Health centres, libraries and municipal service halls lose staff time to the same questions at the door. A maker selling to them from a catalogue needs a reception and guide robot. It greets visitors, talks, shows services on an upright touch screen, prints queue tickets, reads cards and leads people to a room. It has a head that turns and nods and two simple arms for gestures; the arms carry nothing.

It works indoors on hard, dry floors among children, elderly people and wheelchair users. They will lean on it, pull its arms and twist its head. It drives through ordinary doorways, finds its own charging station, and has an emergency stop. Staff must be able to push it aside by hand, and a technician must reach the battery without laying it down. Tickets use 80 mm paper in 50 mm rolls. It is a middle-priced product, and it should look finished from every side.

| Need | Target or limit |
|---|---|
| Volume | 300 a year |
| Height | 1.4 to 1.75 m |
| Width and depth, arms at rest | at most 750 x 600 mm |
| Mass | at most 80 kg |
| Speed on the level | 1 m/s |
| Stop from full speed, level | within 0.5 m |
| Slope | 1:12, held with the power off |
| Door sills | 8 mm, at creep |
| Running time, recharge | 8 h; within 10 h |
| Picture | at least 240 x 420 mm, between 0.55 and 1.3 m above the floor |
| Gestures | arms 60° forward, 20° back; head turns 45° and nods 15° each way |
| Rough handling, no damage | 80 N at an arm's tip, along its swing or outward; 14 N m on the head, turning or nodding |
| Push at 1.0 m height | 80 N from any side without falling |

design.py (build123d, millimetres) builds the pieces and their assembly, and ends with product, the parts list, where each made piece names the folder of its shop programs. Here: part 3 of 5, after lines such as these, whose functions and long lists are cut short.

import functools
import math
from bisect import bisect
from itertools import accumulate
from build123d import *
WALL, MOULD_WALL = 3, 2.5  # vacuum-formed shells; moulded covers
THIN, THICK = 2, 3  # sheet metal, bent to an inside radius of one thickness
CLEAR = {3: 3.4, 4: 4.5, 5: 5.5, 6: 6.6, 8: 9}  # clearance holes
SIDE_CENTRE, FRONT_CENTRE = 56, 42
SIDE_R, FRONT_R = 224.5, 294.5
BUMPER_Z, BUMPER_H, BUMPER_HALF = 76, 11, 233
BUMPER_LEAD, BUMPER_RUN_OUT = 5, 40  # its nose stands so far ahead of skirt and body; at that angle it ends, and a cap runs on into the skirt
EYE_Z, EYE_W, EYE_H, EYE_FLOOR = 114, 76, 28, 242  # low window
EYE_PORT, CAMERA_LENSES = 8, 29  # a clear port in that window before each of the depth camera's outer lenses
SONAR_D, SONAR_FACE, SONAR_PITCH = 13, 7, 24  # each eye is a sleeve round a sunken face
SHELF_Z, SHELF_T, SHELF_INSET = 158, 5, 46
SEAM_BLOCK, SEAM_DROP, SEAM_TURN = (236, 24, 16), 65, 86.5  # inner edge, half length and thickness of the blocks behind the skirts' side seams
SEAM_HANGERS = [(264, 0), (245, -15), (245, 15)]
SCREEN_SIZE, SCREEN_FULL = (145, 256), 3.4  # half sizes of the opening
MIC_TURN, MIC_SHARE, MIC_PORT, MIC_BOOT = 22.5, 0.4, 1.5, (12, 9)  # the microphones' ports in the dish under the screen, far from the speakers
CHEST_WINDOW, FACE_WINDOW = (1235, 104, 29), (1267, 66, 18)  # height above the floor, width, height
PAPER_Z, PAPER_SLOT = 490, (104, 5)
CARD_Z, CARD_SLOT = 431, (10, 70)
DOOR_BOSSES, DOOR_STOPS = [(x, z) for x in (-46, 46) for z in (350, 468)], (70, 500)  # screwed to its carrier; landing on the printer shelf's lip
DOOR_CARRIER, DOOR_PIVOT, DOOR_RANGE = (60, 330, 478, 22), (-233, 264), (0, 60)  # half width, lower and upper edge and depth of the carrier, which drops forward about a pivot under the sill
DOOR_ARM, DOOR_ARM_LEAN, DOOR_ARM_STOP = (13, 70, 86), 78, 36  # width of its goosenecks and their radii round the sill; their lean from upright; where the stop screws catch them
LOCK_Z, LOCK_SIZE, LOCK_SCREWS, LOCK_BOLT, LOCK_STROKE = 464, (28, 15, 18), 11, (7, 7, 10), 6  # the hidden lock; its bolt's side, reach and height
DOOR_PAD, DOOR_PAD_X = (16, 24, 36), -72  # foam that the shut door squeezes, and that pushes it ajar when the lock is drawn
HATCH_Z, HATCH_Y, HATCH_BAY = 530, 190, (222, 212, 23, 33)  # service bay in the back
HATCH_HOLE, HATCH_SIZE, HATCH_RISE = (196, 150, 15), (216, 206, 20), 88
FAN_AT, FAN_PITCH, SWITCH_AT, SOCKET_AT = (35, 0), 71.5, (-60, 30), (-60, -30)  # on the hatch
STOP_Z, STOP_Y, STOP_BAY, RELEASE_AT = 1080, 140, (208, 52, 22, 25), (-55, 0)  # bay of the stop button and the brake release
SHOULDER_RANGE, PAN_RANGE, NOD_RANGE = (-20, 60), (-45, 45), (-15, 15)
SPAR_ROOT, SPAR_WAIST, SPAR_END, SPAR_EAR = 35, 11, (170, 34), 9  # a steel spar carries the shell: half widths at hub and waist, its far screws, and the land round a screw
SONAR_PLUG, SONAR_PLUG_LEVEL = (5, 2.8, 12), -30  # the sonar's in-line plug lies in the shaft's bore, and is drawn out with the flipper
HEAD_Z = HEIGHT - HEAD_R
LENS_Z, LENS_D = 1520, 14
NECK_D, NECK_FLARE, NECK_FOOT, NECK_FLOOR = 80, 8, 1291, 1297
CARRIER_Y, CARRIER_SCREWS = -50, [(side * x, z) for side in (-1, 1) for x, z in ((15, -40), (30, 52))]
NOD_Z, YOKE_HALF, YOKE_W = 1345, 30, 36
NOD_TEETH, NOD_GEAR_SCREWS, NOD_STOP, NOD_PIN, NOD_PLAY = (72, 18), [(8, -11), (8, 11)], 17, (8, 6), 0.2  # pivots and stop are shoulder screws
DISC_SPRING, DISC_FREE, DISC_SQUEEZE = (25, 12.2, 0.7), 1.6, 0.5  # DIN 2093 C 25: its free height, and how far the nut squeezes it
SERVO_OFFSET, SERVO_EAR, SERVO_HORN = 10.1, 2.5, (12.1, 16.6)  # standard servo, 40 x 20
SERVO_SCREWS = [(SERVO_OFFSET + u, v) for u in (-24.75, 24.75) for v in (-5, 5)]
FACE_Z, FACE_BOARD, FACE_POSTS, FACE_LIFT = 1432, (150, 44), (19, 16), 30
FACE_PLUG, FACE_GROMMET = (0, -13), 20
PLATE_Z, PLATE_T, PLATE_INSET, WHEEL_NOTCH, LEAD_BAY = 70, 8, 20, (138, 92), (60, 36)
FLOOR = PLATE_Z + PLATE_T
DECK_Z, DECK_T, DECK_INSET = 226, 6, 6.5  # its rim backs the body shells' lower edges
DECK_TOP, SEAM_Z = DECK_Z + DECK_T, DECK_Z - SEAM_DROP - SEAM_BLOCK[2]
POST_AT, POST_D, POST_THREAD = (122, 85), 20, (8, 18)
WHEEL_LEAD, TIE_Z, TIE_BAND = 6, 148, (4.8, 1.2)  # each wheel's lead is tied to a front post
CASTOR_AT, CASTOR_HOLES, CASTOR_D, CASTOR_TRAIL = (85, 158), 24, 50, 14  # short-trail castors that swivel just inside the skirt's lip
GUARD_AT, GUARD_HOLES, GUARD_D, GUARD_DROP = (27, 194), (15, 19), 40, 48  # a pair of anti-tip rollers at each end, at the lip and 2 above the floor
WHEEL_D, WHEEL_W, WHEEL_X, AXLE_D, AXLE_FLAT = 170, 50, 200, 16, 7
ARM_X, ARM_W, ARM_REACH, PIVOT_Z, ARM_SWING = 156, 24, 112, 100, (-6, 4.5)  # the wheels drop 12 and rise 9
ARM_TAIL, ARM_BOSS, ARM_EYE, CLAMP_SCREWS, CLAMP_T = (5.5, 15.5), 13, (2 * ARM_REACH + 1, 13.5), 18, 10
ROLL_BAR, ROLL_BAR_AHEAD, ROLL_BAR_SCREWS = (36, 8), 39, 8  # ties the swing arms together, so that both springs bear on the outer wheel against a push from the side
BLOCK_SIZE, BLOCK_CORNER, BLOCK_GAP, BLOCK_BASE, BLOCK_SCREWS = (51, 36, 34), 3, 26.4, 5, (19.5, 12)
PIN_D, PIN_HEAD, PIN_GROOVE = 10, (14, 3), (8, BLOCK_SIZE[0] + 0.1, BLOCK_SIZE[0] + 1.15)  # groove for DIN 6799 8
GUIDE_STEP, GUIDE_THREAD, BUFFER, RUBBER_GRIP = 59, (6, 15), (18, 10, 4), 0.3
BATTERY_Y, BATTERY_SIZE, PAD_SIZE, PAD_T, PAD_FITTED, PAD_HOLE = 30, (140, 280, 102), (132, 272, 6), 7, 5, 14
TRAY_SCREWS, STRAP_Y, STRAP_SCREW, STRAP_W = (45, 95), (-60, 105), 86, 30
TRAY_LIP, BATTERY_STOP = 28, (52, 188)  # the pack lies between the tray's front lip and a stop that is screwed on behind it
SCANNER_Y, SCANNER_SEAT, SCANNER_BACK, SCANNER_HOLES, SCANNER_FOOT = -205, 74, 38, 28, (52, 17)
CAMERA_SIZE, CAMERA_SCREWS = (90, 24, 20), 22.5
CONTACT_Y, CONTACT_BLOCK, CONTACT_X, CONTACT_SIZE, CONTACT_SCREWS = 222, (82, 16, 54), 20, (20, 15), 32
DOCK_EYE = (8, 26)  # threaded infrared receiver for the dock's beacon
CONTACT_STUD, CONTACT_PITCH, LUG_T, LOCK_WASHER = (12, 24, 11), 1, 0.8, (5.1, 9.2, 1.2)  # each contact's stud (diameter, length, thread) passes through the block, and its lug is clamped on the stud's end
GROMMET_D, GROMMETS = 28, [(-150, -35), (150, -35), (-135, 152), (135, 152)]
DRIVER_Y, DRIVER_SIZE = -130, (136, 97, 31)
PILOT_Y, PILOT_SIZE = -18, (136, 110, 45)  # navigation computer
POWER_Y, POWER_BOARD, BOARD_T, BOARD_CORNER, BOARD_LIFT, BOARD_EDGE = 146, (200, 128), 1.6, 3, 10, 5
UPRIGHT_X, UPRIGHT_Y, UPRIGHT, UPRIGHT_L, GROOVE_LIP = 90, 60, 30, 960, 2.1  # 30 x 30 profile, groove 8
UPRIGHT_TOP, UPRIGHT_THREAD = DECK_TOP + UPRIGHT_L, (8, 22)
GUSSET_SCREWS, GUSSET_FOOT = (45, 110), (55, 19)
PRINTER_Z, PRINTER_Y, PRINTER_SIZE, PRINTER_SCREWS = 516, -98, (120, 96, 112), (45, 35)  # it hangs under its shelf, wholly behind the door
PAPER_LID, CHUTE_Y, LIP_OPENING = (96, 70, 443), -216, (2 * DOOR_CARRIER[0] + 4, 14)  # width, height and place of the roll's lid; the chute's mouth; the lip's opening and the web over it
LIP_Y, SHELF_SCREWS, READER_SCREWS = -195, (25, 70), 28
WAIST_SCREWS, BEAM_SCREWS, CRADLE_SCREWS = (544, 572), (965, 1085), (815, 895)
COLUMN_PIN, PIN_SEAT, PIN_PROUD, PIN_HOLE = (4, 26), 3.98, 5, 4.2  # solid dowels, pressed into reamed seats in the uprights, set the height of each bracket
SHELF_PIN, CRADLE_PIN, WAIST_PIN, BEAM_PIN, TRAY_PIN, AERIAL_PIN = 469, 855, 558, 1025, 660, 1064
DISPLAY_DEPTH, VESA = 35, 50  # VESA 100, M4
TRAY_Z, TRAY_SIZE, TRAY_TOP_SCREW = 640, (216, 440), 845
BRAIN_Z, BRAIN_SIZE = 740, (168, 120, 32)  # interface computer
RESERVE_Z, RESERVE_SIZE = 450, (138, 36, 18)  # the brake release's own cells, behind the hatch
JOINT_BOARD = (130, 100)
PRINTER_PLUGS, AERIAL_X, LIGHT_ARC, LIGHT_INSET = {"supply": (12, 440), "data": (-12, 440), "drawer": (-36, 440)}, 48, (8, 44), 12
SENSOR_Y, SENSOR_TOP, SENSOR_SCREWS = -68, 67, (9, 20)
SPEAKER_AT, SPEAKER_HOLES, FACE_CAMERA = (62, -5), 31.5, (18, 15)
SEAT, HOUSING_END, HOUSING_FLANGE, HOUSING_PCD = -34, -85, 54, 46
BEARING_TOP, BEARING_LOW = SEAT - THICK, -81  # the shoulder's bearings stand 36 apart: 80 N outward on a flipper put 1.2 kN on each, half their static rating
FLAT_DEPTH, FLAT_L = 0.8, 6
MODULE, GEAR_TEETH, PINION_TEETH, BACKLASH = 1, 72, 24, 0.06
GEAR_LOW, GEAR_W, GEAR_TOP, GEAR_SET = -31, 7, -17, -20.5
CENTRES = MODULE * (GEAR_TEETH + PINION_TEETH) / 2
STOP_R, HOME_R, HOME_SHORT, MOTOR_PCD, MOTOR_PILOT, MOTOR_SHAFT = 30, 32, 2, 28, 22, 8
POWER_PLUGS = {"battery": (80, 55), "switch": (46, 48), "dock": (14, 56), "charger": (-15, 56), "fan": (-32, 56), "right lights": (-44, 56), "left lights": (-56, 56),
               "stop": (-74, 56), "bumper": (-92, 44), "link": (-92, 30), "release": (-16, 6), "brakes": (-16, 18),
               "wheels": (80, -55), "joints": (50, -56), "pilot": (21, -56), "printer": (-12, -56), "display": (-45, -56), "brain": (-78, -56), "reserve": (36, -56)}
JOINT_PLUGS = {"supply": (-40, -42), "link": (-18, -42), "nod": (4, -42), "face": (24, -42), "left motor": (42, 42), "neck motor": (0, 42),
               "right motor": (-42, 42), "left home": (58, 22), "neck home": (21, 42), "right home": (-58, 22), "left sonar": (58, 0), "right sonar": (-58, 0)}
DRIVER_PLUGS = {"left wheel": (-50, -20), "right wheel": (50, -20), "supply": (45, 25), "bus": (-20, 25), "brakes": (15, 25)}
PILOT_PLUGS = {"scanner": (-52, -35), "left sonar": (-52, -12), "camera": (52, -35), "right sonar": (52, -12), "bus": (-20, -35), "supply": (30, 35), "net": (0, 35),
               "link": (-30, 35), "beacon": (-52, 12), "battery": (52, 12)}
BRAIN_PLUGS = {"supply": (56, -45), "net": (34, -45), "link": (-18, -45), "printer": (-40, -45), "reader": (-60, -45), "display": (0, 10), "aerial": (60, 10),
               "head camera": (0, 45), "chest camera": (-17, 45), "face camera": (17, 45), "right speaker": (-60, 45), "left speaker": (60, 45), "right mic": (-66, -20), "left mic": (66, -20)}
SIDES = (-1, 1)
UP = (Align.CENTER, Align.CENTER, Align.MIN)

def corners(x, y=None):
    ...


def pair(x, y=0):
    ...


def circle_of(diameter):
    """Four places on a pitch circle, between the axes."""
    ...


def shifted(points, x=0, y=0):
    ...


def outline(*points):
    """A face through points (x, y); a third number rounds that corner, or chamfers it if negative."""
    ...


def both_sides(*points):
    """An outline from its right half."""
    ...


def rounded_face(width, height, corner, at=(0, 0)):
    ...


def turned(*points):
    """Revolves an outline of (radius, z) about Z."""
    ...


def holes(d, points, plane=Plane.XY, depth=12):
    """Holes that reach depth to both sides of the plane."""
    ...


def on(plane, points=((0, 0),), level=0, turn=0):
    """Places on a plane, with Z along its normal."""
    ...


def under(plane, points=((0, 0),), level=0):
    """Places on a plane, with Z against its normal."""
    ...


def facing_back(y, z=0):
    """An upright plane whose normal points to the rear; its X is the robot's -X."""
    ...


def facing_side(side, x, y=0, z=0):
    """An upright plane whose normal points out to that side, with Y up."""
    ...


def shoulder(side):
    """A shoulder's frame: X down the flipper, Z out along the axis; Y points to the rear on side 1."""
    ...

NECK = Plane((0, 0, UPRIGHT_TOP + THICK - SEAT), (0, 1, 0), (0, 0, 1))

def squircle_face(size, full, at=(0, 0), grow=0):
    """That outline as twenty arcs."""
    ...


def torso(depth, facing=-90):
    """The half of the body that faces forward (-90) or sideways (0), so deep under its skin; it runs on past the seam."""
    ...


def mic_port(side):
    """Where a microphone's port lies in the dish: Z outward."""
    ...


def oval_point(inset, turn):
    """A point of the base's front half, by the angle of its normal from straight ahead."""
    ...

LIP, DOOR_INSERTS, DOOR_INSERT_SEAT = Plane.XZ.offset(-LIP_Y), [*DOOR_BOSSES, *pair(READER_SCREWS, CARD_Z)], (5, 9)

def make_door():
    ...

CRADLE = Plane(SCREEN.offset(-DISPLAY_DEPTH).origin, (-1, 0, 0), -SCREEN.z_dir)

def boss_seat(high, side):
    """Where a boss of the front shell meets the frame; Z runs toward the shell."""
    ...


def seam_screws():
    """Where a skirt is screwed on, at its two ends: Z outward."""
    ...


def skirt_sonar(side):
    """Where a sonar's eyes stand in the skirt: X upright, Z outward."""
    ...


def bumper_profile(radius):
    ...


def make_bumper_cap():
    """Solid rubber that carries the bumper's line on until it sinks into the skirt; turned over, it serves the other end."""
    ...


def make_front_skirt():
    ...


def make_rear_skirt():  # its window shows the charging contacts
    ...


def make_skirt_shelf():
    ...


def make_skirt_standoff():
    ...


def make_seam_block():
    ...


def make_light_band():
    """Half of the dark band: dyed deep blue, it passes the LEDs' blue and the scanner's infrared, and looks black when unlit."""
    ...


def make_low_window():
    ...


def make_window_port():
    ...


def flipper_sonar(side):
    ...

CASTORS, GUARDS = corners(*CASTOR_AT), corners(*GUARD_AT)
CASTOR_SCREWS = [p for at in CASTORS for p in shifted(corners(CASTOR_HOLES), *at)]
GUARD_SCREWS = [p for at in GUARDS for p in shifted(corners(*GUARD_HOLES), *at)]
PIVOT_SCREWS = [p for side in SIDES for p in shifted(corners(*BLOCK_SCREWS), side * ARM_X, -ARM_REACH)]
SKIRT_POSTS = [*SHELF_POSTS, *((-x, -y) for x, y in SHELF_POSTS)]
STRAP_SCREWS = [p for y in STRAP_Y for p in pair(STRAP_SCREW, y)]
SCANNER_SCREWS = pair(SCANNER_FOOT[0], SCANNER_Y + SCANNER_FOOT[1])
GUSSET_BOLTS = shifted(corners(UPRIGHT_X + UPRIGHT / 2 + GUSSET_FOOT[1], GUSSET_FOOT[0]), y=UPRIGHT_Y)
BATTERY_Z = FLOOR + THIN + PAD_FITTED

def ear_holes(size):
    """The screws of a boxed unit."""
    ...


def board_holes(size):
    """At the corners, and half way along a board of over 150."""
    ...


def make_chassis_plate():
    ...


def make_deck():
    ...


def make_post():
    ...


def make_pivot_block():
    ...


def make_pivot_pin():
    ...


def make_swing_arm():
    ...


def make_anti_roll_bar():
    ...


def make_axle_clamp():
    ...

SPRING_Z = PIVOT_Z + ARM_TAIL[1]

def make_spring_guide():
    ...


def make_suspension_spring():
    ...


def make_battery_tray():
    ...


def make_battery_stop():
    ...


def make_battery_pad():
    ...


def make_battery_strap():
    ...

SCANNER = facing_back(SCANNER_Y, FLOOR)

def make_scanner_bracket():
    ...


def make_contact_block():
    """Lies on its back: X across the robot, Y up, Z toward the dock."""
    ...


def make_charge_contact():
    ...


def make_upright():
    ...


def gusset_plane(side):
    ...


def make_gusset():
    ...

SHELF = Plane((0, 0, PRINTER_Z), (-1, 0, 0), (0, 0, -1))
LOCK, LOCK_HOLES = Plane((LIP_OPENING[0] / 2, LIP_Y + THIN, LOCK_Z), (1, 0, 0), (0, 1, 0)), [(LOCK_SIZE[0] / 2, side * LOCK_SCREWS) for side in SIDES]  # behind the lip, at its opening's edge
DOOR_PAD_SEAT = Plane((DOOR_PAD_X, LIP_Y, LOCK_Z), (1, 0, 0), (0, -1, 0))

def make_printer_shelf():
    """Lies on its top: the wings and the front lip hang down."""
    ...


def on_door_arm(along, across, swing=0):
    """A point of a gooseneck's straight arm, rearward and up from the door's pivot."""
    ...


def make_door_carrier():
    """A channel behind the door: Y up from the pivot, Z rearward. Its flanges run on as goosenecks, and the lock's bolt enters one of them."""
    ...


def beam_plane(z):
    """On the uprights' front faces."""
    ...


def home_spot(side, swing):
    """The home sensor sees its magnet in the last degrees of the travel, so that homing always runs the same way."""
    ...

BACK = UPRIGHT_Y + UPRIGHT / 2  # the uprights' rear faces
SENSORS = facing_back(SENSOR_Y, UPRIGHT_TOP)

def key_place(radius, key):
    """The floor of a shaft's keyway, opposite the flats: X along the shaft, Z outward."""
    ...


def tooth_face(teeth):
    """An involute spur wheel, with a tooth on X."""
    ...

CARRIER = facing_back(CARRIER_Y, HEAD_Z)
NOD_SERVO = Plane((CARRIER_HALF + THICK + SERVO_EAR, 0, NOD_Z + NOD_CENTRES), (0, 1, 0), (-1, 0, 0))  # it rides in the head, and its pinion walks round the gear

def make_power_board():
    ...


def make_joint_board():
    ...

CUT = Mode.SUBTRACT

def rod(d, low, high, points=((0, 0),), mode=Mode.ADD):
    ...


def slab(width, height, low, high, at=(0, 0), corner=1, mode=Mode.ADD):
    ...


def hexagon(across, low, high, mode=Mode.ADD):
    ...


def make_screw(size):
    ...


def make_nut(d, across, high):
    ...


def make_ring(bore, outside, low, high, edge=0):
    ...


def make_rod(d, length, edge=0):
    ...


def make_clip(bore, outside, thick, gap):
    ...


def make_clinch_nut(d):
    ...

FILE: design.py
def make_standoff(d, length):
    with BuildPart() as standoff:
        hexagon({3: 5.5, 5: 8}[d], 0, length)
        rod(d, -d - 3, 0)
        rod(d, length - 2 * d - 1, length, mode=CUT)
    return standoff.part


def make_hammer_nut():
    with BuildPart() as nut:  # its groove runs along Y
        extrude(Plane.XZ.offset(9) * both_sides((6.5, -5.6, -2.4), (6.5, 0), (3.9, 0), (3.9, 1.6)), 16, (0, 1, 0))
        with Locations((0, -6.5, -5.1)):
            Sphere(1.8)  # the sprung ball that keeps it where it is put
        holes(5, [(0, 0)])
    return nut.part


def make_bush(bore, flange_d, length):
    with BuildPart() as bush:
        turned((bore / 2, 1 - length), (bore / 2 + 1, 1 - length, -0.5), (bore / 2 + 1, 0), (flange_d / 2, 0), (flange_d / 2, 1), (bore / 2, 1))
    return bush.part


def make_shoulder_screw(d, length, thread):
    shoulder, core, (tip, head, high, key) = d / 2 - 0.02, thread / 2, {5: (8, 9, 4, 2.5), 8: (11, 13, 5.5, 4)}[d]
    with BuildPart() as screw:  # ISO 7379
        turned((0, -tip), (core, -tip, -thread / 10), (core, 0), (shoulder, 0), (shoulder, length), (head / 2, length), (head / 2, length + high, -0.5), (0, length + high))
        hexagon(key, length + 0.4 * high, length + high, CUT)
    return screw.part


def make_disc_spring():
    """As fitted."""
    (outside, bore, t), high = DISC_SPRING, DISC_FREE - DISC_SQUEEZE
    with BuildPart() as spring:
        turned((outside / 2, 0), (outside / 2, t), (bore / 2, high), (bore / 2, high - t))
    return spring.part

def make_grommet(hole, panel, lip):
    r = hole / 2
    with BuildPart() as grommet:
        turned((r - 3, -2, 1), (r + lip, -2, 1), (r + lip, 0), (r, 0), (r, panel), (r + lip, panel), (r + lip, panel + 2, 1), (r - 3, panel + 2, 1))
    return grommet.part


def make_cable_tie():
    """Drawn tight round a post and the lead that lies beside it."""
    (width, thick), post, lead = TIE_BAND, POST_D / 2, WHEEL_LEAD / 2
    rise = (post - lead) / (post + lead)
    run = math.sqrt(1 - rise ** 2)
    with BuildPart() as tie:
        with BuildSketch():
            for grow, mode in ((thick, Mode.ADD), (0, CUT)):
                Circle(post + grow, mode=mode)
                with Locations((0, post + lead)):
                    Circle(lead + grow, mode=mode)
                add(both_sides(((post + grow) * run, (post + grow) * rise), ((lead + grow) * run, post + lead + (lead + grow) * rise)), mode=mode)
        extrude(amount=width)
        slab(8, 6, -1.6, width + 1.6, (0, -post - 3.2))  # head
    return tie.part


def make_ring_terminal():
    with BuildPart() as terminal:
        slab(9.5, 16, 0, LUG_T, (0, 3.25), 4.7)
        add(Solid.make_cylinder(2.4, 12, Plane((0, 8, 2.5), z_dir=(0, 1, 0))))
        holes(5.3, [(0, 0)])
    return terminal.part


# ================================================================ Bought units

CASTOR_AXLE = (0, CASTOR_TRAIL, CASTOR_D / 2 - PLATE_Z)
GUARD_AXLE = (0, 0, -GUARD_DROP)


def make_castor_plate():
    with BuildPart() as plate:
        slab(60, 60, -2, 0, corner=5)
        turned((0, -2), (14.4, -2), (18.4, -5.6), (4, -5.6), (4, -12.2), (5.8, -12.2), (4.6, -14), (0, -14))  # upper race and king pin
        holes(6.2, corners(CASTOR_HOLES))
    return plate.part


def fork(top, gap, axle, side_view):
    """A pressed fork of 2 mm sheet with its axle bolt along X."""
    extrude(Plane.XZ.offset(50) * both_sides((gap / 2, top - 2, 3), (gap / 2, -70), (gap / 2 + 2, -70), (gap / 2 + 2, top, 5)), 100, (0, 1, 0))
    extrude(Plane.YZ.offset(-30) * side_view, 60, (1, 0, 0), mode=Mode.INTERSECT)
    add(Solid.make_cylinder(3, gap + 10, Plane(Vector(axle) - Vector(gap / 2 + 5, 0, 0), z_dir=(1, 0, 0))))


def make_castor_fork():
    _, y, z = CASTOR_AXLE
    with BuildPart() as part:
        fork(-10, 25, CASTOR_AXLE, outline((-20, -10), (-20, -18), (y - 2, z - 9, 7), (y + 9, z - 6, 6), (20, -10)))
        turned((0, -10), (20, -10), (18.4, -6), (0, -6))  # lower race
        rod(8.2, -14, 0, mode=CUT)
    return part.part


def make_roller(d, width):
    with BuildPart() as roller:
        half = width / 2
        turned((3.1, -half - 2.3), (7, -half - 2.3), (7, -half), (d / 2, -half, 3), (d / 2, half, 3), (7, half), (7, half + 2.3), (3.1, half + 2.3))
    return roller.part


def make_guard_bracket():
    with BuildPart() as bracket:
        fork(0, 17, GUARD_AXLE, both_sides((8, -GUARD_DROP - 7, 6), (13, 0)))
        slab(2 * GUARD_HOLES[0] + 12, 2 * GUARD_HOLES[1] + 12, -2, 0, corner=4)
        holes(CLEAR[5], corners(*GUARD_HOLES))
    return bracket.part


AXLE_END, HUB_FACES = ARM_X - ARM_W / 2 - 4, (WHEEL_X - WHEEL_W / 2, WHEEL_X + WHEEL_W / 2)


def make_hub_stator():
    (inner, outer), r, seat = HUB_FACES, AXLE_D / 2, ARM_X + ARM_W / 2
    with BuildPart() as stator:
        turned((4, AXLE_END), (r, AXLE_END, -0.8), (r, seat), (11, seat), (11, inner + 10), (60, inner + 10), (60, outer - 10), (0, outer - 10), (0, seat), (4, seat))
        slab(30, 4, AXLE_END, seat, (0, -AXLE_FLAT - 2), mode=CUT)
    return stator.part


def make_hub_rotor():
    (inner, outer), rim = HUB_FACES, WHEEL_D / 2 - 15
    with BuildPart() as rotor:
        turned((11.05, inner), (rim, inner), (rim, outer), (0, outer), (0, outer - 9.9), (60.5, outer - 9.9), (60.5, inner + 9.9), (11.05, inner + 9.9))
    return rotor.part


def make_tyre():
    (inner, outer), rim = HUB_FACES, WHEEL_D / 2 - 15
    with BuildPart() as tyre:
        turned((rim, inner), (WHEEL_D / 2, inner, 10), (WHEEL_D / 2, outer, 10), (rim, outer))
    return tyre.part


BATTERY_PLUG, GAUGE_PLUG = ((BATTERY_SIZE[0] / 2 + 6, GROMMETS[3][1], BATTERY_Z + z) for z in (55, 35))


def make_battery():
    with BuildPart() as pack:
        Box(*BATTERY_SIZE, align=UP)
        fillet(pack.edges(), 4)
        for _, y, z in (BATTERY_PLUG, GAUGE_PLUG):  # XT60 and data sockets
            slab(12, 16, z - BATTERY_Z - 4, z - BATTERY_Z + 4, (BATTERY_SIZE[0] / 2, y - BATTERY_Y))
    return pack.part


def make_release_battery():
    with BuildPart() as pack:
        slab(*RESERVE_SIZE[:2], 0, RESERVE_SIZE[2], corner=3)
    return pack.part


def make_scanner():
    with BuildPart() as scanner:
        slab(66, 66, 0, 5, corner=5)
        turned((0, 5), (30, 5), (30, 34), (28, 36), (26, 63, 3), (0, 63))
        slab(12, 8, 8, 16, (0, 31))
        holes(CLEAR[3], corners(SCANNER_HOLES))
    return scanner.part


def make_depth_camera():
    """Looks along -Z; its socket is in its back."""
    width, height, depth = CAMERA_SIZE
    with BuildPart() as camera:
        slab(width, height, -depth, 0, corner=height / 2 - 1)
        rod(10, -depth, 0.5 - depth, [*pair(CAMERA_LENSES), (0, 0)], CUT)
        slab(9, 4, 0, 5)
        rod(3, -6, 0, pair(CAMERA_SCREWS), CUT)
    return camera.part


def make_face_camera():
    with BuildPart() as camera:
        slab(56, 14, 0, 14)
        add([Solid.make_cylinder(5, 3, Plane((x, -7, 7), z_dir=(0, -1, 0))) for x in (-12, 12)])
        rod(3, 0, 6, pair(FACE_CAMERA[0]), CUT)
    return camera.part


def make_head_camera():
    with BuildPart() as camera:
        slab(26, 16, -8, 0, corner=2)
        turned((0, -22), (6.5, -22, -1), (6.5, -8), (0, -8))
        slab(6, 4, 0, 5)  # socket
        rod(3, -6, 0, pair(9), CUT)
    return camera.part


def make_sonar():
    with BuildPart() as sonar:
        slab(40, 16, -19, -9, corner=3)
        rod(SONAR_D - 0.1, -9, 0, pair(SONAR_PITCH / 2))
        rod(SONAR_FACE, -0.8, 0, pair(SONAR_PITCH / 2), CUT)
    return sonar.part


def make_sonar_plug():
    with BuildPart() as plug:
        slab(*SONAR_PLUG[:2], 0, SONAR_PLUG[2], corner=0.3)
    return plug.part


def make_dock_sensor():
    with BuildPart() as sensor:
        add(make_rod(*DOCK_EYE))
        hexagon(11, CONTACT_BLOCK[1], CONTACT_BLOCK[1] + 4)
    return sensor.part


def make_bumper():
    """Bonded in the skirt's slot, with its sealed square ends as supplied; the chassis plate's rim backs it, and its hollow nose switches after 2 mm."""
    with BuildPart() as edge:
        revolve(Location((0, FRONT_CENTRE), -90 - BUMPER_RUN_OUT) * bumper_profile(FRONT_R), Axis((0, FRONT_CENTRE, 0), (0, 0, 1)), 2 * BUMPER_RUN_OUT)
    return edge.part


def make_light_bar():
    """Stands round the centre of the oval's front arc."""
    r = FRONT_R - LIGHT_INSET
    with BuildPart() as bar:
        revolve(Plane.XZ * outline((r - 7, 0), (r, 0), (r, 22, 2), (r - 7, 22, 2)), Axis.Z, LIGHT_ARC[1] - LIGHT_ARC[0])
    return bar.part


def make_box(size, plugs, screw=4):
    """A finned case with two ears and its sockets on top."""
    width, depth, height = size
    with BuildPart() as case:
        slab(width, depth, 0, height, corner=3)
        slab(width + 24, depth - 10, 0, THIN, corner=3)
        holes(CLEAR[screw], ear_holes(size))
        with Locations([(0, 4 * k, height) for k in range(-1, 1)]):
            Box(width - 12, 2, 6, mode=CUT)
        for at in plugs.values():
            slab(13, 8, height, height + 5, at)
    return case.part


PRINTER_BACK, READER_SIZE = PRINTER_Y + PRINTER_SIZE[1] / 2, (40, 72, 38)


def make_printer():
    """Hangs from its top; the roll goes in under the chute, behind a lid that drops forward."""
    (width, depth, height), slot, mouth = PRINTER_SIZE, PAPER_Z - PRINTER_Z + THIN, CHUTE_Y - PRINTER_Y
    with BuildPart() as printer:
        slab(width, depth, -height, 0, corner=4)
        extrude(Plane.XZ.offset(depth / 2) * rounded_face(*PAPER_LID[:2], 4, (0, PAPER_LID[2] - PRINTER_Z + THIN)), 2, (0, -1, 0))
        slab(PAPER_SLOT[0] - 4, -mouth, slot - 6, slot + 6, (0, mouth / 2))  # paper chute
        slab(84, 140, slot - 1, slot + 1, (0, mouth), mode=CUT)
        rod(4, -8, 0, corners(*PRINTER_SCREWS), CUT)
    return printer.part


def make_card_reader():
    with BuildPart() as reader:
        slab(*READER_SIZE[:2], 0, READER_SIZE[2], corner=3)
        slab(2 * READER_SCREWS + 12, 20, 0, THICK, corner=3)
        slab(CARD_SLOT[0] - 1, CARD_SLOT[1] - 1, -35, 0, corner=4.4)
        slab(2, 56, -35, 20, corner=0.5, mode=CUT)
        holes(CLEAR[4], pair(READER_SCREWS))
    return reader.part


def make_door_lock():
    (length, width, height), (bolt, reach, level) = LOCK_SIZE, LOCK_BOLT
    with BuildPart() as case:
        slab(length, width, 0, height, (length / 2, 0))
        slab(length, 2 * LOCK_SCREWS + 7, 0, 1.5, (length / 2, 0))
        holes(CLEAR[3], LOCK_HOLES)
        with Locations((0, 0, level)):
            Box(2 * (2 * reach + LOCK_STROKE), bolt + 0.2, bolt + 0.2, mode=CUT)
    return case.part


def make_door_bolt():
    """The shutting door pushes it back by its bevel."""
    bolt, reach, level = LOCK_BOLT
    with BuildPart() as part:
        extrude(Plane.XZ * Pos(0, level) * outline((-reach, -bolt / 2, -LOCK_STROKE), (2 * reach, -bolt / 2), (2 * reach, bolt / 2), (-reach, bolt / 2)), bolt / 2, both=True)
    return part.part


def make_door_pad():
    """As the shut door squeezes it, by a third."""
    with BuildPart() as pad:
        slab(*DOOR_PAD[:2], 0, DOOR_PAD[2])
        add(DOOR_PAD_SEAT.to_local_coords(torso(MOULD_WALL - 0.3)), mode=Mode.INTERSECT)
    return pad.part


def make_display():
    with BuildPart() as display:
        slab(292, 496, -20, -THIN, corner=6)
        slab(160, 200, -DISPLAY_DEPTH, -20, corner=10)
        slab(22, 10, -DISPLAY_DEPTH - 5, -DISPLAY_DEPTH)
        rod(4, -DISPLAY_DEPTH, 10 - DISPLAY_DEPTH, corners(VESA), CUT)
    return display.part


def make_display_glass():
    with BuildPart() as glass:
        extrude(squircle_face(SCREEN_SIZE, SCREEN_FULL, grow=6), THIN, (0, 0, -1))
    return glass.part


def make_speaker():
    with BuildPart() as speaker:
        slab(78, 78, 0, 1.5, corner=8)
        turned((0, 0), (36, 0), (36, 26, 4), (30, 34, 2), (0, 34))
        slab(16, 12, 11, 15, (0, -34))  # terminals
        revolve(Plane.XZ * outline((0, 0), (33, 0), (10, 14), (0, 11)), Axis.Z, mode=CUT)  # cone
        holes(4, corners(SPEAKER_HOLES))
    return speaker.part


def make_microphone():
    with BuildPart() as microphone:
        add(make_rod(*MIC_BOOT))
        rod(20, 0, 1.5)  # sealing flange
        rod(2 * MIC_PORT, 0, 2, mode=CUT)
    return microphone.part


def make_aerial():
    with BuildPart() as aerial:
        slab(44, 24, 0, 8, corner=4)
    return aerial.part


def make_fan_frame():
    with BuildPart() as frame:
        slab(80, 80, 0, 25, corner=3.5)
        rod(76.4, 0, 25, mode=CUT)
        rod(35, 0, 3)
        slab(78, 4, 0, 3)
        slab(4, 78, 0, 3)
        rod(4.3, 0, 25, corners(FAN_PITCH / 2), CUT)
    return frame.part


def make_fan_rotor():
    with BuildPart() as rotor:
        turned((0, 3.1), (17.5, 3.1), (17.5, 24.5, 1.4), (0, 24.5))
        with PolarLocations(25, 7):
            with Locations(Location((0, 0, 14), (42, 0, 0))):
                Box(21, 24, 1.2)
    return rotor.part


def make_button_body(collar, rise, depth):
    """A 22 mm panel switch with its contact block."""
    with BuildPart() as body:
        turned((9.2, rise), (collar / 2, rise, 1), (collar / 2, 0), (11, 0), (11, -14), (0, -14), (0, rise - 7), (9.2, rise - 7))
        slab(15, 15, -depth, -14)
    return body.part


def make_stop_head():
    with BuildPart() as head:
        turned((0, 9), (9.15, 9), (9.15, 20), (20, 20, 1.5), (20, 39, 9.5), (0, 39))
    return head.part


def make_charge_socket():
    with BuildPart() as socket:  # GX16
        turned((0, -12), (4, -12), (4, -7.5), (8, -7.5), (8, -2.5), (9.5, -2.5), (9.5, 0), (8, 0), (8, 11.5), (6.6, 11.5), (6.6, 1), (0, 1))
        rod(2, 1, 9, [*pair(3.8), (0, 3.8)])
    return socket.part


GEARBOX_END, MOTOR_END, MOTOR_PLUG = BEARING_TOP - 36, BEARING_TOP - 84, 12


def make_gear_motor_case():
    with BuildPart() as case:  # NEMA 17, with the encoder under its rear cap
        slab(42, 42, MOTOR_END, GEARBOX_END, corner=-4)
        rod(36, GEARBOX_END, BEARING_TOP)
        rod(MOTOR_PILOT, BEARING_TOP, BEARING_TOP + 2)
        rod(3, BEARING_TOP - 7, BEARING_TOP, circle_of(MOTOR_PCD), CUT)
        rod(MOTOR_SHAFT + 0.1, BEARING_TOP - 10, SEAT, mode=CUT)
        slab(5, 14, MOTOR_END - 4, MOTOR_END, (MOTOR_PLUG, 0))  # socket
    return case.part


def make_gear_motor_shaft():
    with BuildPart() as shaft:
        turned((0, BEARING_TOP - 10), (MOTOR_SHAFT / 2, BEARING_TOP - 10), (MOTOR_SHAFT / 2, GEAR_TOP, -0.4), (0, GEAR_TOP))
        slab(10, 4, GEAR_LOW, GEAR_TOP, (0, MOTOR_SHAFT / 2 + 2 - FLAT_DEPTH), mode=CUT)
    return shaft.part


HOME_TIP, HOME_L = GEAR_LOW - 1.5, 25


def make_servo_case():
    with BuildPart() as case:
        slab(40.4, 20, -26.7, 10, (SERVO_OFFSET, 0))
        slab(54.5, 20, 0, SERVO_EAR, (SERVO_OFFSET, 0))
        rod(13, 10, 11.6)
        rod(6, 6, 11.6, mode=CUT)
        holes(4.4, SERVO_SCREWS)
    return case.part


def make_servo_horn():
    """The output spline with its pinion."""
    low, high = SERVO_HORN
    with BuildPart() as horn:
        rod(5.9, 6, low)
        extrude(Pos(0, 0, low) * tooth_face(NOD_TEETH[1]), high - low, (0, 0, 1))
    return horn.part


# ================================================================ Places

FLAT, HALF_TURN = Plane.XY, Rot(0, 0, 180)
HERE, HALVES = [Location()], [Location(), HALF_TURN]
HANDS = dict(zip(SIDES, ("left", "right")))  # as a visitor sees them
SHOULDERS = [shoulder(side) for side in SIDES]
JOINTS = [*SHOULDERS, NECK]
SHAFTS = [Plane(Location(SHOULDERS[0]) * HALF_TURN), *JOINTS[1:]]  # the left one is turned, so that both set screws face the rear
PINIONS = [Plane(on(joint, [(CENTRES, 0)], turn=180 / PINION_TEETH)[0]) for joint in JOINTS]
HOMES = [Plane(on(joint, [home_spot(side, swing)])[0]) for joint, side, swing in zip(JOINTS, (*SIDES, 1), (SHOULDER_RANGE, SHOULDER_RANGE, PAN_RANGE))]
WHEELS = [facing_side(side, 0, 0, WHEEL_D / 2) for side in SIDES]
ARMS = [Plane((side * ARM_X, -ARM_REACH, PIVOT_Z), (0, 1, 0), (1, 0, 0)) for side in SIDES]
PINS = [facing_side(-side, -ARM_X - BLOCK_SIZE[0] / 2, -ARM_REACH, PIVOT_Z) for side in SIDES]
GUIDES, CLAMP_Z = pair(ARM_X, ARM_REACH), WHEEL_D / 2 - AXLE_FLAT - CLAMP_T
ROLL_SEAT = Plane((0, -ARM_REACH - ROLL_BAR_AHEAD, PIVOT_Z + ARM_BOSS))
CONTACTS = facing_back(CONTACT_Y - CONTACT_BLOCK[1] / 2, FLOOR)
STUD_ENDS = [Plane(place * HALF_TURN) for place in under(CONTACTS, pair(CONTACT_X, EYE_Z - FLOOR), CONTACT_BLOCK[1] - CONTACT_STUD[1])]
SCANNER_TOP = Plane((0, SCANNER_Y + SCANNER_BACK, FLOOR + SCANNER_SEAT))
DRIVER, PILOT, POWER = (Plane((0, y, DECK_TOP + lift)) for y, lift in ((DRIVER_Y, 0), (PILOT_Y, 0), (POWER_Y, BOARD_LIFT)))
READER, HINGE_SEAT = facing_back(LIP_Y + THIN, CARD_Z), Plane((0, DOOR_PIVOT[0], DECK_TOP))
TRAY, BRAIN, JOINT_CARD = facing_back(BACK, TRAY_Z), facing_back(BACK + THIN, BRAIN_Z), facing_back(BACK + THIN + BOARD_LIFT, HATCH_Z)
HATCH, STOP, AERIAL = facing_back(HATCH_Y, HATCH_Z), facing_back(STOP_Y, STOP_Z), facing_back(BACK, STOP_Z)
FACE_SEAT = Plane((0, SENSOR_Y + FACE_CAMERA[1], UPRIGHT_TOP + SENSOR_TOP))
FACE = Plane((0, CARRIER_Y - FACE_LIFT, FACE_Z), (1, 0, 0), (0, -1, 0))
CHEEKS = [Plane((side * YOKE_HALF, 0, NOD_Z), (0, 0, 1), (side, 0, 0)) for side in SIDES]
BOSS_SEATS = [boss_seat(high, side) for high in (True, False) for side in SIDES]
MICS = [mic_port(side) for side in SIDES]
CAMERAS = [Plane(on(SCANNER, [(0, EYE_Z - FLOOR)])[0]), Plane(on(SENSORS, [(0, CHEST_WINDOW[0] - UPRIGHT_TOP)])[0])]
SONARS = [*map(skirt_sonar, SIDES), *(Plane(Location(shoulder(side)) * Location(flipper_sonar(side))) for side in SIDES)]


def each(planes, points=((0, 0),), level=0, way=on):
    return [place for plane in planes for place in way(plane, points, level)]


def on_sides(heights, level=0):
    """Places on the uprights' outer faces."""
    return each([facing_side(side, UPRIGHT_X + UPRIGHT / 2, UPRIGHT_Y) for side in SIDES], [(0, z) for z in heights], level)


def on_faces(end, heights, level=0):
    """Places on the uprights' front (-1) or rear (1) faces."""
    return on(beam_plane(0) if end < 0 else facing_back(BACK), [p for z in heights for p in pair(UPRIGHT_X, z)], level)


def bearing_places(joints):
    return [p for joint in joints for p in (*under(joint, level=BEARING_TOP), *on(joint, level=BEARING_LOW))]


def radial(plane, radius, level):
    """A set screw whose tip bears on the flat of a shaft of that radius."""
    return Location(plane) * Pos(0, radius - FLAT_DEPTH + 5, level) * Rot(-90, 0, 0)


def keyed(shafts, radius, key):
    return [Location(shaft) * Location(key_place(radius, key)) for shaft in shafts]


GUSSET_HEIGHTS, SHELF_HEIGHTS = [DECK_TOP + z for z in GUSSET_SCREWS], [PRINTER_Z - z for z in SHELF_SCREWS]
HATCH_HEIGHTS = [HATCH_Z + end * HATCH_RISE for end in SIDES]
HAMMER_NUTS = [*on_sides([*GUSSET_HEIGHTS, *SHELF_HEIGHTS, *CRADLE_SCREWS], -GROOVE_LIP), *on_faces(-1, [*WAIST_SCREWS, *BEAM_SCREWS], -GROOVE_LIP),
               *on_faces(1, [*HATCH_HEIGHTS, TRAY_TOP_SCREW, STOP_Z], -GROOVE_LIP), *on(BRAIN, ear_holes(BRAIN_SIZE), -THIN - GROOVE_LIP)]
COLUMN_PINS = sorted([*on_sides([SHELF_PIN, CRADLE_PIN], PIN_PROUD), *on_faces(-1, [WAIST_PIN, BEAM_PIN], PIN_PROUD), *on_faces(1, [TRAY_PIN, AERIAL_PIN], PIN_PROUD)], key=lambda p: p.position.X)

COUNTS, SCREWS = {}, {}


def lay(name, piece, places):
    COUNTS[name] = len(places)
    return [place * piece for place in places]


def fix(name, size, places):
    SCREWS[name] = {"bought": size}
    return lay(name, make_screw(size), places)


def clinch(name, d, places):
    SCREWS[name] = {"bought": f"CLINCH M{d}"}
    return lay(name, make_clinch_nut(d), places)


def copies(*names, part=0, of=1):
    """All copies of these pieces, or that part of each."""
    return [f"{name}-{k + 1}" for name in names for k in range(COUNTS[name] * part // of, COUNTS[name] * (part + 1) // of)]


def xyz(point):
    return [round(v, 4) + 0.0 for v in Vector(point)]


# ================================================================ Harness

SOCKETS = {"power": (POWER, POWER_PLUGS, BOARD_T), "joints": (JOINT_CARD, JOINT_PLUGS, BOARD_T), "driver": (DRIVER, DRIVER_PLUGS, DRIVER_SIZE[2] + 5),
           "pilot": (PILOT, PILOT_PLUGS, PILOT_SIZE[2] + 5), "brain": (BRAIN, BRAIN_PLUGS, BRAIN_SIZE[2] + 5), "printer": (facing_back(PRINTER_BACK), PRINTER_PLUGS, 0)}


def cable(d, *route):
    """A lead through corners that are rounded to over three diameters; a body's name says what carries the corners after it."""
    body, stops = "chassis", []
    for item in route:
        if isinstance(item, str):
            body = item
        else:
            stops.append((body, Vector(item)))
    ways = [(b - a).normalized() for (_, a), (_, b) in zip(stops, stops[1:])]
    through = [(*stops[0], ways[0])]
    for (body, at), before, after in zip(stops[1:], ways, ways[1:]):
        reach = 3.3 * d * math.tan(math.radians(before.get_angle(after)) / 2)
        through += [(body, at - before * reach, before), (body, at + after * reach, after)] if reach > 0.1 else [(body, at, after)]
    return {"d": d, "finish": "black rubber", "through": [[body, xyz(at), xyz(way)] for body, at, way in (*through, (*stops[-1], ways[-1]))]}


def out_of(plane, at, level, lift):
    """A terminal, and the corner straight before it."""
    return [plane.from_local_coords((*at, level + k)) for k in (0, lift)]


def into(plane, at, level, lift):
    return out_of(plane, at, level, lift)[::-1]


def leave(unit, plug, lift, up_to=None):
    """From a socket; a lead from the tray may then rise to a height."""
    plane, plugs, level = SOCKETS[unit]
    start, corner = out_of(plane, plugs[plug], level, lift)
    return [start, corner, *([(corner.X, corner.Y, up_to)] if up_to else [])]


def enter(unit, plug, lift, up_to=None):
    return leave(unit, plug, lift, up_to)[::-1]


def down(grommet, dx, dy, high, low):
    """Through one of the deck's grommets."""
    x, y = GROMMETS[grommet]
    return [(x + dx, y + dy, high), (x + dx, y + dy, low)]


def over(unit, plug, lift, z, y=0):
    """From a socket on the tray up the back and forward through the shoulder beam's window."""
    route = leave(unit, plug, lift, z)
    return [*route, (route[-1][0], y, z)]


def up_the_neck(x, y):
    return [(x, y, 1100), "neck", (x, y, NECK_FLOOR + 18)]

def harness():
    switch, socket, fan = (HATCH.from_local_coords(at) for at in (SWITCH_AT, SOCKET_AT, FAN_AT))
    leads = [
        cable(6, BATTERY_PLUG, *down(3, 0, 0, BATTERY_PLUG[2], 310), *enter("power", "battery", 66)),
        cable(3, GAUGE_PLUG, *down(3, 7, 0, GAUGE_PLUG[2], 340), (142, -6, 340), *enter("pilot", "battery", 58)),
        cable(3, *leave("pilot", "beacon", 68), (-135, -6, 350), *down(2, 0, -6, 350, EYE_Z), (-100, 180, EYE_Z), *into(CONTACTS, (0, EYE_Z - FLOOR), 0, -34)),
        cable(6, *leave("power", "switch", 100), (switch.X + 16, 130, 430), *into(HATCH, SWITCH_AT, -32, -30)),
        cable(4, *leave("power", "charger", 90), (socket.X, 160, 420), *into(HATCH, SOCKET_AT, -12, -18)),
        cable(3, *leave("power", "fan", 90), (fan.X, HATCH_Y - 12, 400), (fan.X, HATCH_Y - 12, fan.Z - 40)),
        cable(6, *leave("power", "wheels", 90), (58, 70, 334), *enter("driver", "supply", 66)),
        cable(3, *leave("power", "brakes", 84), *enter("driver", "brakes", 60)),
        cable(5, *leave("power", "joints", 130), (40, 120, 415), *enter("joints", "supply", 32)),
        cable(4, *leave("power", "stop", 100), (104, 130, 400), (104, 130, 990), (0, 99, 1020), (0, 99, STOP_Z - 7.5)),
        cable(3, *leave("power", "release", 100), (112, 124, 390), (112, 124, 990), (-RELEASE_AT[0], 111, 1030), (-RELEASE_AT[0], 111, STOP_Z - 7.5)),
        cable(3, leave("power", "reserve", 10)[0], (42, 88, RESERVE_Z - RESERVE_SIZE[1] / 2)),
        cable(4, *leave("power", "brain", 90), (-104, 135, 400), (-104, 135, 660), *enter("brain", "supply", 24)),
        cable(4, *leave("power", "pilot", 66), *enter("pilot", "supply", 28)),
        cable(3, *leave("power", "link", 70), *enter("pilot", "link", 32)),
        cable(3, *leave("pilot", "bus", 22), *enter("driver", "bus", 36)),
        cable(5, *leave("pilot", "net", 70), (-30, 110, 390), (-112, 142, 430), (-112, 142, 640), *enter("brain", "net", 34)),
        cable(4, *leave("brain", "link", 16), *enter("joints", "link", 41.4)),
        cable(4, *leave("power", "printer", 110), *enter("printer", "supply", 30, 385)),
        cable(4, *leave("brain", "printer", 36, 395), *enter("printer", "data", 30, 395)),
        cable(4, *leave("brain", "reader", 30), (68, 146, 640), (68, 146, 380), (50, -60, 380), (36, -140, 360), (36, *DOOR_PIVOT), "door", (-20, *DOOR_PIVOT),
              Vector(0, *DOOR_PIVOT) + Vector(0, *on_door_arm(DOOR_ARM[2], 0)), *into(Plane(READER.offset(READER_SIZE[2] / 2).origin), (0, 0), -READER_SIZE[1] / 2, -40)),
        cable(3, *leave("printer", "drawer", 20), (LOCK.origin.X + LOCK_SIZE[0] / 2, PRINTER_BACK + 20, LOCK_Z), LOCK.from_local_coords((LOCK_SIZE[0] / 2, 0, LOCK_SIZE[2]))),
        cable(6, *leave("brain", "display", 48, 900), *into(CRADLE, (-4, 0), 5, 60)),
        cable(4, *leave("power", "display", 110), (-120, 120, 400), (-120, 120, 880), (-8, 120, 890), *into(CRADLE, (6, 0), 5, 60)),
        cable(3, *leave("brain", "aerial", 22), (-AERIAL_X, 125, 1000), (-AERIAL_X, 105, 1040), *into(AERIAL, (AERIAL_X, 0), THIN + 8, 20)),
        cable(3, *leave("power", "bumper", 100), (20, 0, 344), *down(1, 0, 7, 330, 195), (*oval_point(17, 33), 130), (*oval_point(17, 33), BUMPER_Z + BUMPER_H / 2)),
        cable(4, *leave("pilot", "scanner", 40), *down(0, 6, -3, 322, 205), (-85, -55, 206), (0, -114, 206), *into(facing_back(*tuple(SCANNER_TOP.origin)[1:]), (0, 12), 35, 14)),
        cable(4, *leave("pilot", "camera", 40), *down(1, -6, -3, 322, 200), (88, -55, 190), (85, -130, 140), (85, -183, 140), *into(CAMERAS[0], (0, 0), 5, 17)),
        cable(3, *over("brain", "chest camera", 16, 1010), (70, -12, 1110), (70, -12, CHEST_WINDOW[0]), *into(CAMERAS[1], (0, 0), 5, 20)),
        cable(3, *over("brain", "face camera", 16, 1010), (-70, -12, 1110), (-70, -12, 1235), *into(facing_side(-1, 28, FACE_SEAT.origin.Y, FACE_SEAT.origin.Z), (0, 7), 0, 18)),
        cable(3, *over("brain", "head camera", 16, 1020, -3), *up_the_neck(0, -3), (0, -24, 1345), "head", (0, -24, 1420), *into(CARRIER, (0, LENS_Z - HEAD_Z), 5, 19)),
        cable(3, *over("joints", "face", 48, 1035, 2), *up_the_neck(-3, 2), (-8, -20, 1345), "head", *into(FACE, FACE_PLUG, 0, -52)),
        cable(3, *over("joints", "nod", 54, 1035, 2), *up_the_neck(3, 2), (-8, 20, 1345), "head", (3, 20, 1420), (83, 10, 1420), *into(NOD_SERVO, (10, 0), -26.7, -20)),
        cable(4, *leave("joints", "neck motor", 34), (8, 124, 700), (8, 124, 960), *into(NECK, (CENTRES + MOTOR_PLUG, 0), MOTOR_END - 4, -110)),
        cable(3, *over("joints", "neck home", 40, 1045, 10), *into(HOMES[2], (0, 0), HOME_TIP - HOME_L, -60)),
    ]
    for k, (side, hand) in enumerate(HANDS.items()):
        joint, contact = SHOULDERS[k], (side * CONTACT_X, STUD_ENDS[k].origin.Y - 2.5)
        tied = (side * POST_AT[0], (POST_D + WHEEL_LEAD) / 2 - POST_AT[1])
        bar = Vector(*oval_point(LIGHT_INSET + 7, side * (LIGHT_ARC[1] - 2)), SHELF_Z + SHELF_T + 11)
        leads += [
            cable(3, *leave("power", "dock", 40 + 6 * k), *down(2, 3 * side, 0, 284 + 6 * k, 146 + 4 * k), (-100, 180, 146 + 4 * k), (contact[0], 180, 146 + 4 * k), (*contact, 146 + 4 * k), (*contact, EYE_Z + 20)),
            cable(3, *leave("power", f"{hand} lights", 60 + 12 * k), (side * 60, 20, 345), *down(k, 6 * side, 3, 335, 200), (bar.X * 0.85, bar.Y * 0.85 + 6, bar.Z), bar),
            cable(WHEEL_LEAD, *leave("driver", f"{hand} wheel", 40), *down(k, 4 * side, -4, 308, 206), (*tied, 176), (*tied, 122), "swing arms",
                  *into(WHEELS[k], (0, 0), AXLE_END, -28)),
            cable(3, *leave("pilot", f"{hand} sonar", 20), *down(k, -5 * side, 4, 302, 200), (side * 125, -140, 146), *into(SONARS[k], (0, 0), -19, -12)),
            cable(3, *over("brain", f"{hand} speaker", 16, 1000), (side * SPEAKER_AT[0], SENSOR_Y + THIN + 13, 1110), SENSORS.from_local_coords((-side * SPEAKER_AT[0], SPEAKER_AT[1] - 40, THIN + 13))),
            cable(3, *leave("brain", f"{hand} mic", 16), (side * 130, 130, 720), (side * 130, 60, 610), (side * 130, -60, 610), *into(MICS[k], (0, 0), -WALL - MIC_BOOT[1], -20)),
            cable(4, *over("joints", f"{hand} motor", 50, 985, 24), *into(joint, (CENTRES + MOTOR_PLUG, 0), MOTOR_END - 4, -30)),
            cable(3, *over("joints", f"{hand} home", 36, 1040, HOME_R), *into(HOMES[k], (0, 0), HOME_TIP - HOME_L, -60)),
            cable(2, *over("joints", f"{hand} sonar", 44, 1025), joint.from_local_coords((0, 0, HOUSING_END - 40)), f"{hand} flipper", joint.from_local_coords((0, 0, SONAR_PLUG_LEVEL))),
            cable(2, f"{hand} flipper", *(joint.from_local_coords(p) for p in ((0, 0, SONAR_PLUG_LEVEL + SONAR_PLUG[2]), (0, 0, 12.8), (60, 0, 12.8), (SPAR_END[0], -side * 12, 14))),
                  *into(SONARS[2 + k], (0, 0), -19, -32)),
        ]
    return leads


if __name__ == "__main__":
    assembly = Compound(children=[
        *lay("Chassis plate", make_chassis_plate(), on(FLAT, level=PLATE_Z)),  # Chassis plate
        *lay("Castor plate", make_castor_plate(), on(FLAT, CASTORS, PLATE_Z)),  # Castor plate
        *lay("Castor fork", make_castor_fork(), on(FLAT, CASTORS, PLATE_Z)),  # Castor fork
        *lay("Castor wheel", make_roller(CASTOR_D, 20), [p * Location(CASTOR_AXLE, (0, 90, 0)) for p in on(FLAT, CASTORS, PLATE_Z)]),  # Castor wheel
        *fix("Castor screw", "ISO4762 M6x8", under(FLAT, CASTOR_SCREWS, PLATE_Z - 2)),  # Castor screw
        *lay("Anti-tip bracket", make_guard_bracket(), on(FLAT, GUARDS, PLATE_Z)),  # Anti-tip bracket
        *lay("Anti-tip roller", make_roller(GUARD_D, 12), [p * Location(GUARD_AXLE, (0, 90, 0)) for p in on(FLAT, GUARDS, PLATE_Z)]),  # Anti-tip roller
        *fix("Anti-tip screw", "ISO4762 M5x8", under(FLAT, GUARD_SCREWS, PLATE_Z - 2)),  # Anti-tip screw
        *lay("Pivot block", make_pivot_block(), on(FLAT, pair(ARM_X, -ARM_REACH), FLOOR)),  # Pivot block
        *fix("Pivot screw", "ISO4762 M5x40", on(FLAT, PIVOT_SCREWS, FLOOR + BLOCK_SIZE[2])),  # Pivot screw
        *lay("Pivot pin", make_pivot_pin(), each(PINS)),  # Pivot pin
        *lay("Pivot clip", make_clip(8, 16, 1, 6.5), each(PINS, level=PIN_GROOVE[1])),  # Pivot clip
        *lay("Swing arm", make_swing_arm(), each(ARMS)),  # Swing arm
        *lay("Pivot bush", make_bush(PIN_D, 18, 10), [p for arm in ARMS for p in (*under(arm, level=-ARM_W / 2), *on(arm, level=ARM_W / 2))]),  # Pivot bush
        *lay("Hub motor stator", make_hub_stator(), each(WHEELS)),  # Hub motor stator
        *lay("Hub motor rotor", make_hub_rotor(), each(WHEELS)),  # Hub motor rotor
        *lay("Tyre", make_tyre(), each(WHEELS)),  # Tyre
        *lay("Axle clamp", make_axle_clamp(), on(FLAT, pair(ARM_X), CLAMP_Z, 90)),  # Axle clamp
        *fix("Clamp screw", "ISO4762 M6x25", under(FLAT, corners(ARM_X, CLAMP_SCREWS), CLAMP_Z)),  # Clamp screw
        *lay("Anti-roll bar", make_anti_roll_bar(), on(ROLL_SEAT)),  # Anti-roll bar
        *fix("Anti-roll bar screw", "ISO4762 M6x20", on(ROLL_SEAT, corners(ARM_X, ROLL_BAR_SCREWS), ROLL_BAR[1])),  # Anti-roll bar screw
        *lay("Spring guide", make_spring_guide(), on(FLAT, GUIDES, FLOOR)),  # Spring guide
        *lay("Suspension spring", make_suspension_spring(), on(FLAT, GUIDES, SPRING_Z)),  # Suspension spring
        *lay("Buffer", make_ring(BUFFER[1] - RUBBER_GRIP, BUFFER[0], 0, BUFFER[2]), [*on(FLAT, GUIDES, FLOOR), *under(FLAT, GUIDES, FLOOR + GUIDE_STEP)]),  # Buffer
        *fix("Guide screw", "ISO4762 M6x20", under(FLAT, GUIDES, PLATE_Z)),  # Guide screw
        *lay("Battery tray", make_battery_tray(), on(FLAT, [(0, BATTERY_Y)], FLOOR)),  # Battery tray
        *fix("Battery tray screw", "ISO7380 M5x10", on(FLAT, shifted(corners(*TRAY_SCREWS), y=BATTERY_Y), FLOOR + THIN)),  # Battery tray screw
        *lay("Battery pad", make_battery_pad(), on(FLAT, [(0, BATTERY_Y)], FLOOR + THIN)),  # Battery pad
        *lay("Battery", make_battery(), on(FLAT, [(0, BATTERY_Y)], BATTERY_Z)),  # Battery
        *lay("Battery stop", make_battery_stop(), on(FLAT, [(0, BATTERY_STOP[1])], FLOOR)),  # Battery stop
        *fix("Battery stop screw", "ISO4762 M5x10", on(FLAT, pair(*BATTERY_STOP), FLOOR + THIN)),  # Battery stop screw
        *lay("Battery strap", make_battery_strap(), on(FLAT, [(0, y) for y in STRAP_Y], FLOOR)),  # Battery strap
        *fix("Strap screw", "ISO4762 M5x12", on(FLAT, STRAP_SCREWS, FLOOR + THIN)),  # Strap screw
        *lay("Scanner bracket", make_scanner_bracket(), on(SCANNER)),  # Scanner bracket
        *fix("Bracket screw", "ISO4762 M5x10", on(FLAT, SCANNER_SCREWS, FLOOR + THIN)),  # Bracket screw
        *lay("Laser scanner", make_scanner(), on(SCANNER_TOP)),  # Laser scanner
        *clinch("Scanner nut", 3, under(SCANNER_TOP, corners(SCANNER_HOLES), -THIN)),  # Scanner nut
        *fix("Scanner screw", "ISO4762 M3x10", on(SCANNER_TOP, corners(SCANNER_HOLES), 5)),  # Scanner screw
        *lay("Depth camera", make_depth_camera(), each(CAMERAS)),  # Depth camera
        *fix("Depth camera screw", "ISO7380 M3x6", each(CAMERAS, pair(CAMERA_SCREWS), THIN)),  # Depth camera screw
        *lay("Contact block", make_contact_block(), on(CONTACTS)),  # Contact block
        *fix("Contact block screw", "ISO4762 M5x60", on(FLAT, pair(CONTACT_SCREWS, CONTACT_Y), FLOOR + CONTACT_BLOCK[2])),  # Contact block screw
        *lay("Dock sensor", make_dock_sensor(), on(CONTACTS, [(0, EYE_Z - FLOOR)])),  # Dock sensor
        *lay("Charge contact", make_charge_contact(), on(CONTACTS, pair(CONTACT_X, EYE_Z - FLOOR), CONTACT_BLOCK[1])),  # Charge contact
        *lay("Contact nut", make_nut(CONTACT_STUD[0], 18, 6), under(CONTACTS, pair(CONTACT_X, EYE_Z - FLOOR))),  # Contact nut
        *lay("Ring terminal", make_ring_terminal(), each(STUD_ENDS)),  # Ring terminal
        *lay("Contact washer", make_ring(*LOCK_WASHER[:2], 0, LOCK_WASHER[2]), each(STUD_ENDS, level=LUG_T)),  # Contact washer
        *fix("Contact screw", "ISO4762 M5x10", each(STUD_ENDS, level=LUG_T + LOCK_WASHER[2])),  # Contact screw
        *lay("Bumper", make_bumper(), HERE),  # Bumper
        *lay("Bumper cap", make_bumper_cap(), [Location((0, 0, 2 * BUMPER_Z), (0, 180, 0)), *HERE]),  # Bumper cap
        *lay("Post", make_post(), on(FLAT, corners(*POST_AT), FLOOR)),  # Post
        *lay("Cable tie", make_cable_tie(), on(FLAT, pair(POST_AT[0], -POST_AT[1]), TIE_Z)),  # Cable tie
        *fix("Post screw", "ISO4762 M8x20", [*under(FLAT, corners(*POST_AT), PLATE_Z), *on(FLAT, corners(*POST_AT), DECK_TOP)]),  # Post screw
        *lay("Skirt standoff", make_skirt_standoff(), on(FLAT, SKIRT_POSTS, FLOOR)),  # Skirt standoff
        *fix("Skirt foot screw", "ISO4762 M5x16", under(FLAT, SKIRT_POSTS, PLATE_Z)),  # Skirt foot screw
        *lay("Front skirt", make_front_skirt(), HERE),  # Front skirt
        *lay("Rear skirt", make_rear_skirt(), [HALF_TURN]),  # Rear skirt
        *lay("Skirt shelf", make_skirt_shelf(), [half * Pos(0, 0, SHELF_Z) for half in HALVES]),  # Skirt shelf
        *fix("Skirt screw", "ISO7380 M5x16", [half * seat for half in HALVES for seat in each(seam_screws())]),  # Skirt screw
        *lay("Seam block", make_seam_block(), [half * Pos(0, 0, SEAM_Z) for half in HALVES]),  # Seam block
        *lay("Seam standoff", make_standoff(5, SEAM_DROP), [half * place for half in HALVES for place in under(FLAT, SEAM_HANGERS, DECK_Z)]),  # Seam standoff
        *fix("Seam block screw", "ISO4762 M5x25", [half * place for half in HALVES for place in under(FLAT, SEAM_HANGERS, SEAM_Z)]),  # Seam block screw
        *lay("Light band", make_light_band(), [half * Pos(0, 0, SHELF_Z + SHELF_T) for half in HALVES]),  # Light band
        *lay("LED bar", make_light_bar(), [Location((0, FRONT_CENTRE, SHELF_Z + SHELF_T), (0, 0, turn - 90)) for turn in (-LIGHT_ARC[1], LIGHT_ARC[0])]),  # LED bar
        *lay("Low window", make_low_window(), on(Plane.XZ, [(0, EYE_Z)], EYE_FLOOR - WALL - THIN)),  # Low window
        *lay("Window port", make_window_port(), on(Plane.XZ, pair(CAMERA_LENSES, EYE_Z), EYE_FLOOR - WALL - THIN)),  # Window port
        *lay("Sonar", make_sonar(), each(SONARS)),  # Sonar
        *lay("Deck", make_deck(), on(FLAT, level=DECK_Z)),  # Deck
        *lay("Grommet", make_grommet(GROMMET_D, DECK_T, 3), on(FLAT, GROMMETS, DECK_Z)),  # Grommet
        *lay("Wheel driver", make_box(DRIVER_SIZE, DRIVER_PLUGS), on(DRIVER)),  # Wheel driver
        *lay("Navigation computer", make_box(PILOT_SIZE, PILOT_PLUGS), on(PILOT)),  # Navigation computer
        *fix("Deck unit screw", "ISO4762 M4x8", [*on(DRIVER, ear_holes(DRIVER_SIZE), THIN), *on(PILOT, ear_holes(PILOT_SIZE), THIN)]),  # Deck unit screw
        *lay("Power board", make_power_board(), on(POWER)),  # Power board
        *lay("Joint board", make_joint_board(), on(JOINT_CARD)),  # Joint board
        *lay("Board standoff", make_standoff(3, BOARD_LIFT), [*on(POWER, board_holes(POWER_BOARD), -BOARD_LIFT), *on(JOINT_CARD, board_holes(JOINT_BOARD), -BOARD_LIFT)]),  # Board standoff
        *fix("Board screw", "ISO7380 M3x6", [*on(POWER, board_holes(POWER_BOARD), BOARD_T), *on(JOINT_CARD, board_holes(JOINT_BOARD), BOARD_T)]),  # Board screw
        *lay("Upright", make_upright(), on(FLAT, pair(UPRIGHT_X, UPRIGHT_Y), DECK_TOP)),  # Upright
        *fix("Upright screw", "ISO4762 M8x20", [*under(FLAT, pair(UPRIGHT_X, UPRIGHT_Y), DECK_Z), *on(FLAT, pair(UPRIGHT_X, UPRIGHT_Y), UPRIGHT_TOP + THICK)]),  # Upright screw
        *lay("Hammer nut", make_hammer_nut(), HAMMER_NUTS),  # Hammer nut
        *lay("Column pin", make_rod(*COLUMN_PIN, 0.4), [place * Pos(0, 0, -COLUMN_PIN[1]) for place in COLUMN_PINS]),  # Column pin
        *lay("Gusset", make_gusset(), each(map(gusset_plane, SIDES))),  # Gusset
        *fix("Gusset screw", "ISO4762 M5x10", on_sides(GUSSET_HEIGHTS, THICK)),  # Gusset screw
        *fix("Gusset foot screw", "ISO4762 M6x10", on(FLAT, GUSSET_BOLTS, DECK_TOP + THICK)),  # Gusset foot screw
        *lay("Printer shelf", make_printer_shelf(), on(SHELF)),  # Printer shelf
        *fix("Shelf screw", "ISO4762 M5x10", on_sides(SHELF_HEIGHTS, THIN)),  # Shelf screw
        *lay("Printer", make_printer(), on(FLAT, [(0, PRINTER_Y)], PRINTER_Z - THIN)),  # Printer
        *fix("Printer screw", "ISO4762 M4x8", under(SHELF, shifted(corners(*PRINTER_SCREWS), y=PRINTER_Y))),  # Printer screw
        *lay("Card reader", make_card_reader(), on(READER)),  # Card reader
        *lay("Door insert", make_ring(4, 5, -8, 0), under(LIP, DOOR_INSERTS)),  # Door insert
        *fix("Reader screw", "ISO7380 M4x12", on(READER, pair(READER_SCREWS), THICK)),  # Reader screw
        *lay("Door", make_door(), HERE),  # Door
        *lay("Door carrier", make_door_carrier(), on(facing_back(LIP_Y, DOOR_PIVOT[1]))),  # Door carrier
        *fix("Door screw", "ISO7380 M4x8", under(LIP, DOOR_BOSSES, -THIN)),  # Door screw
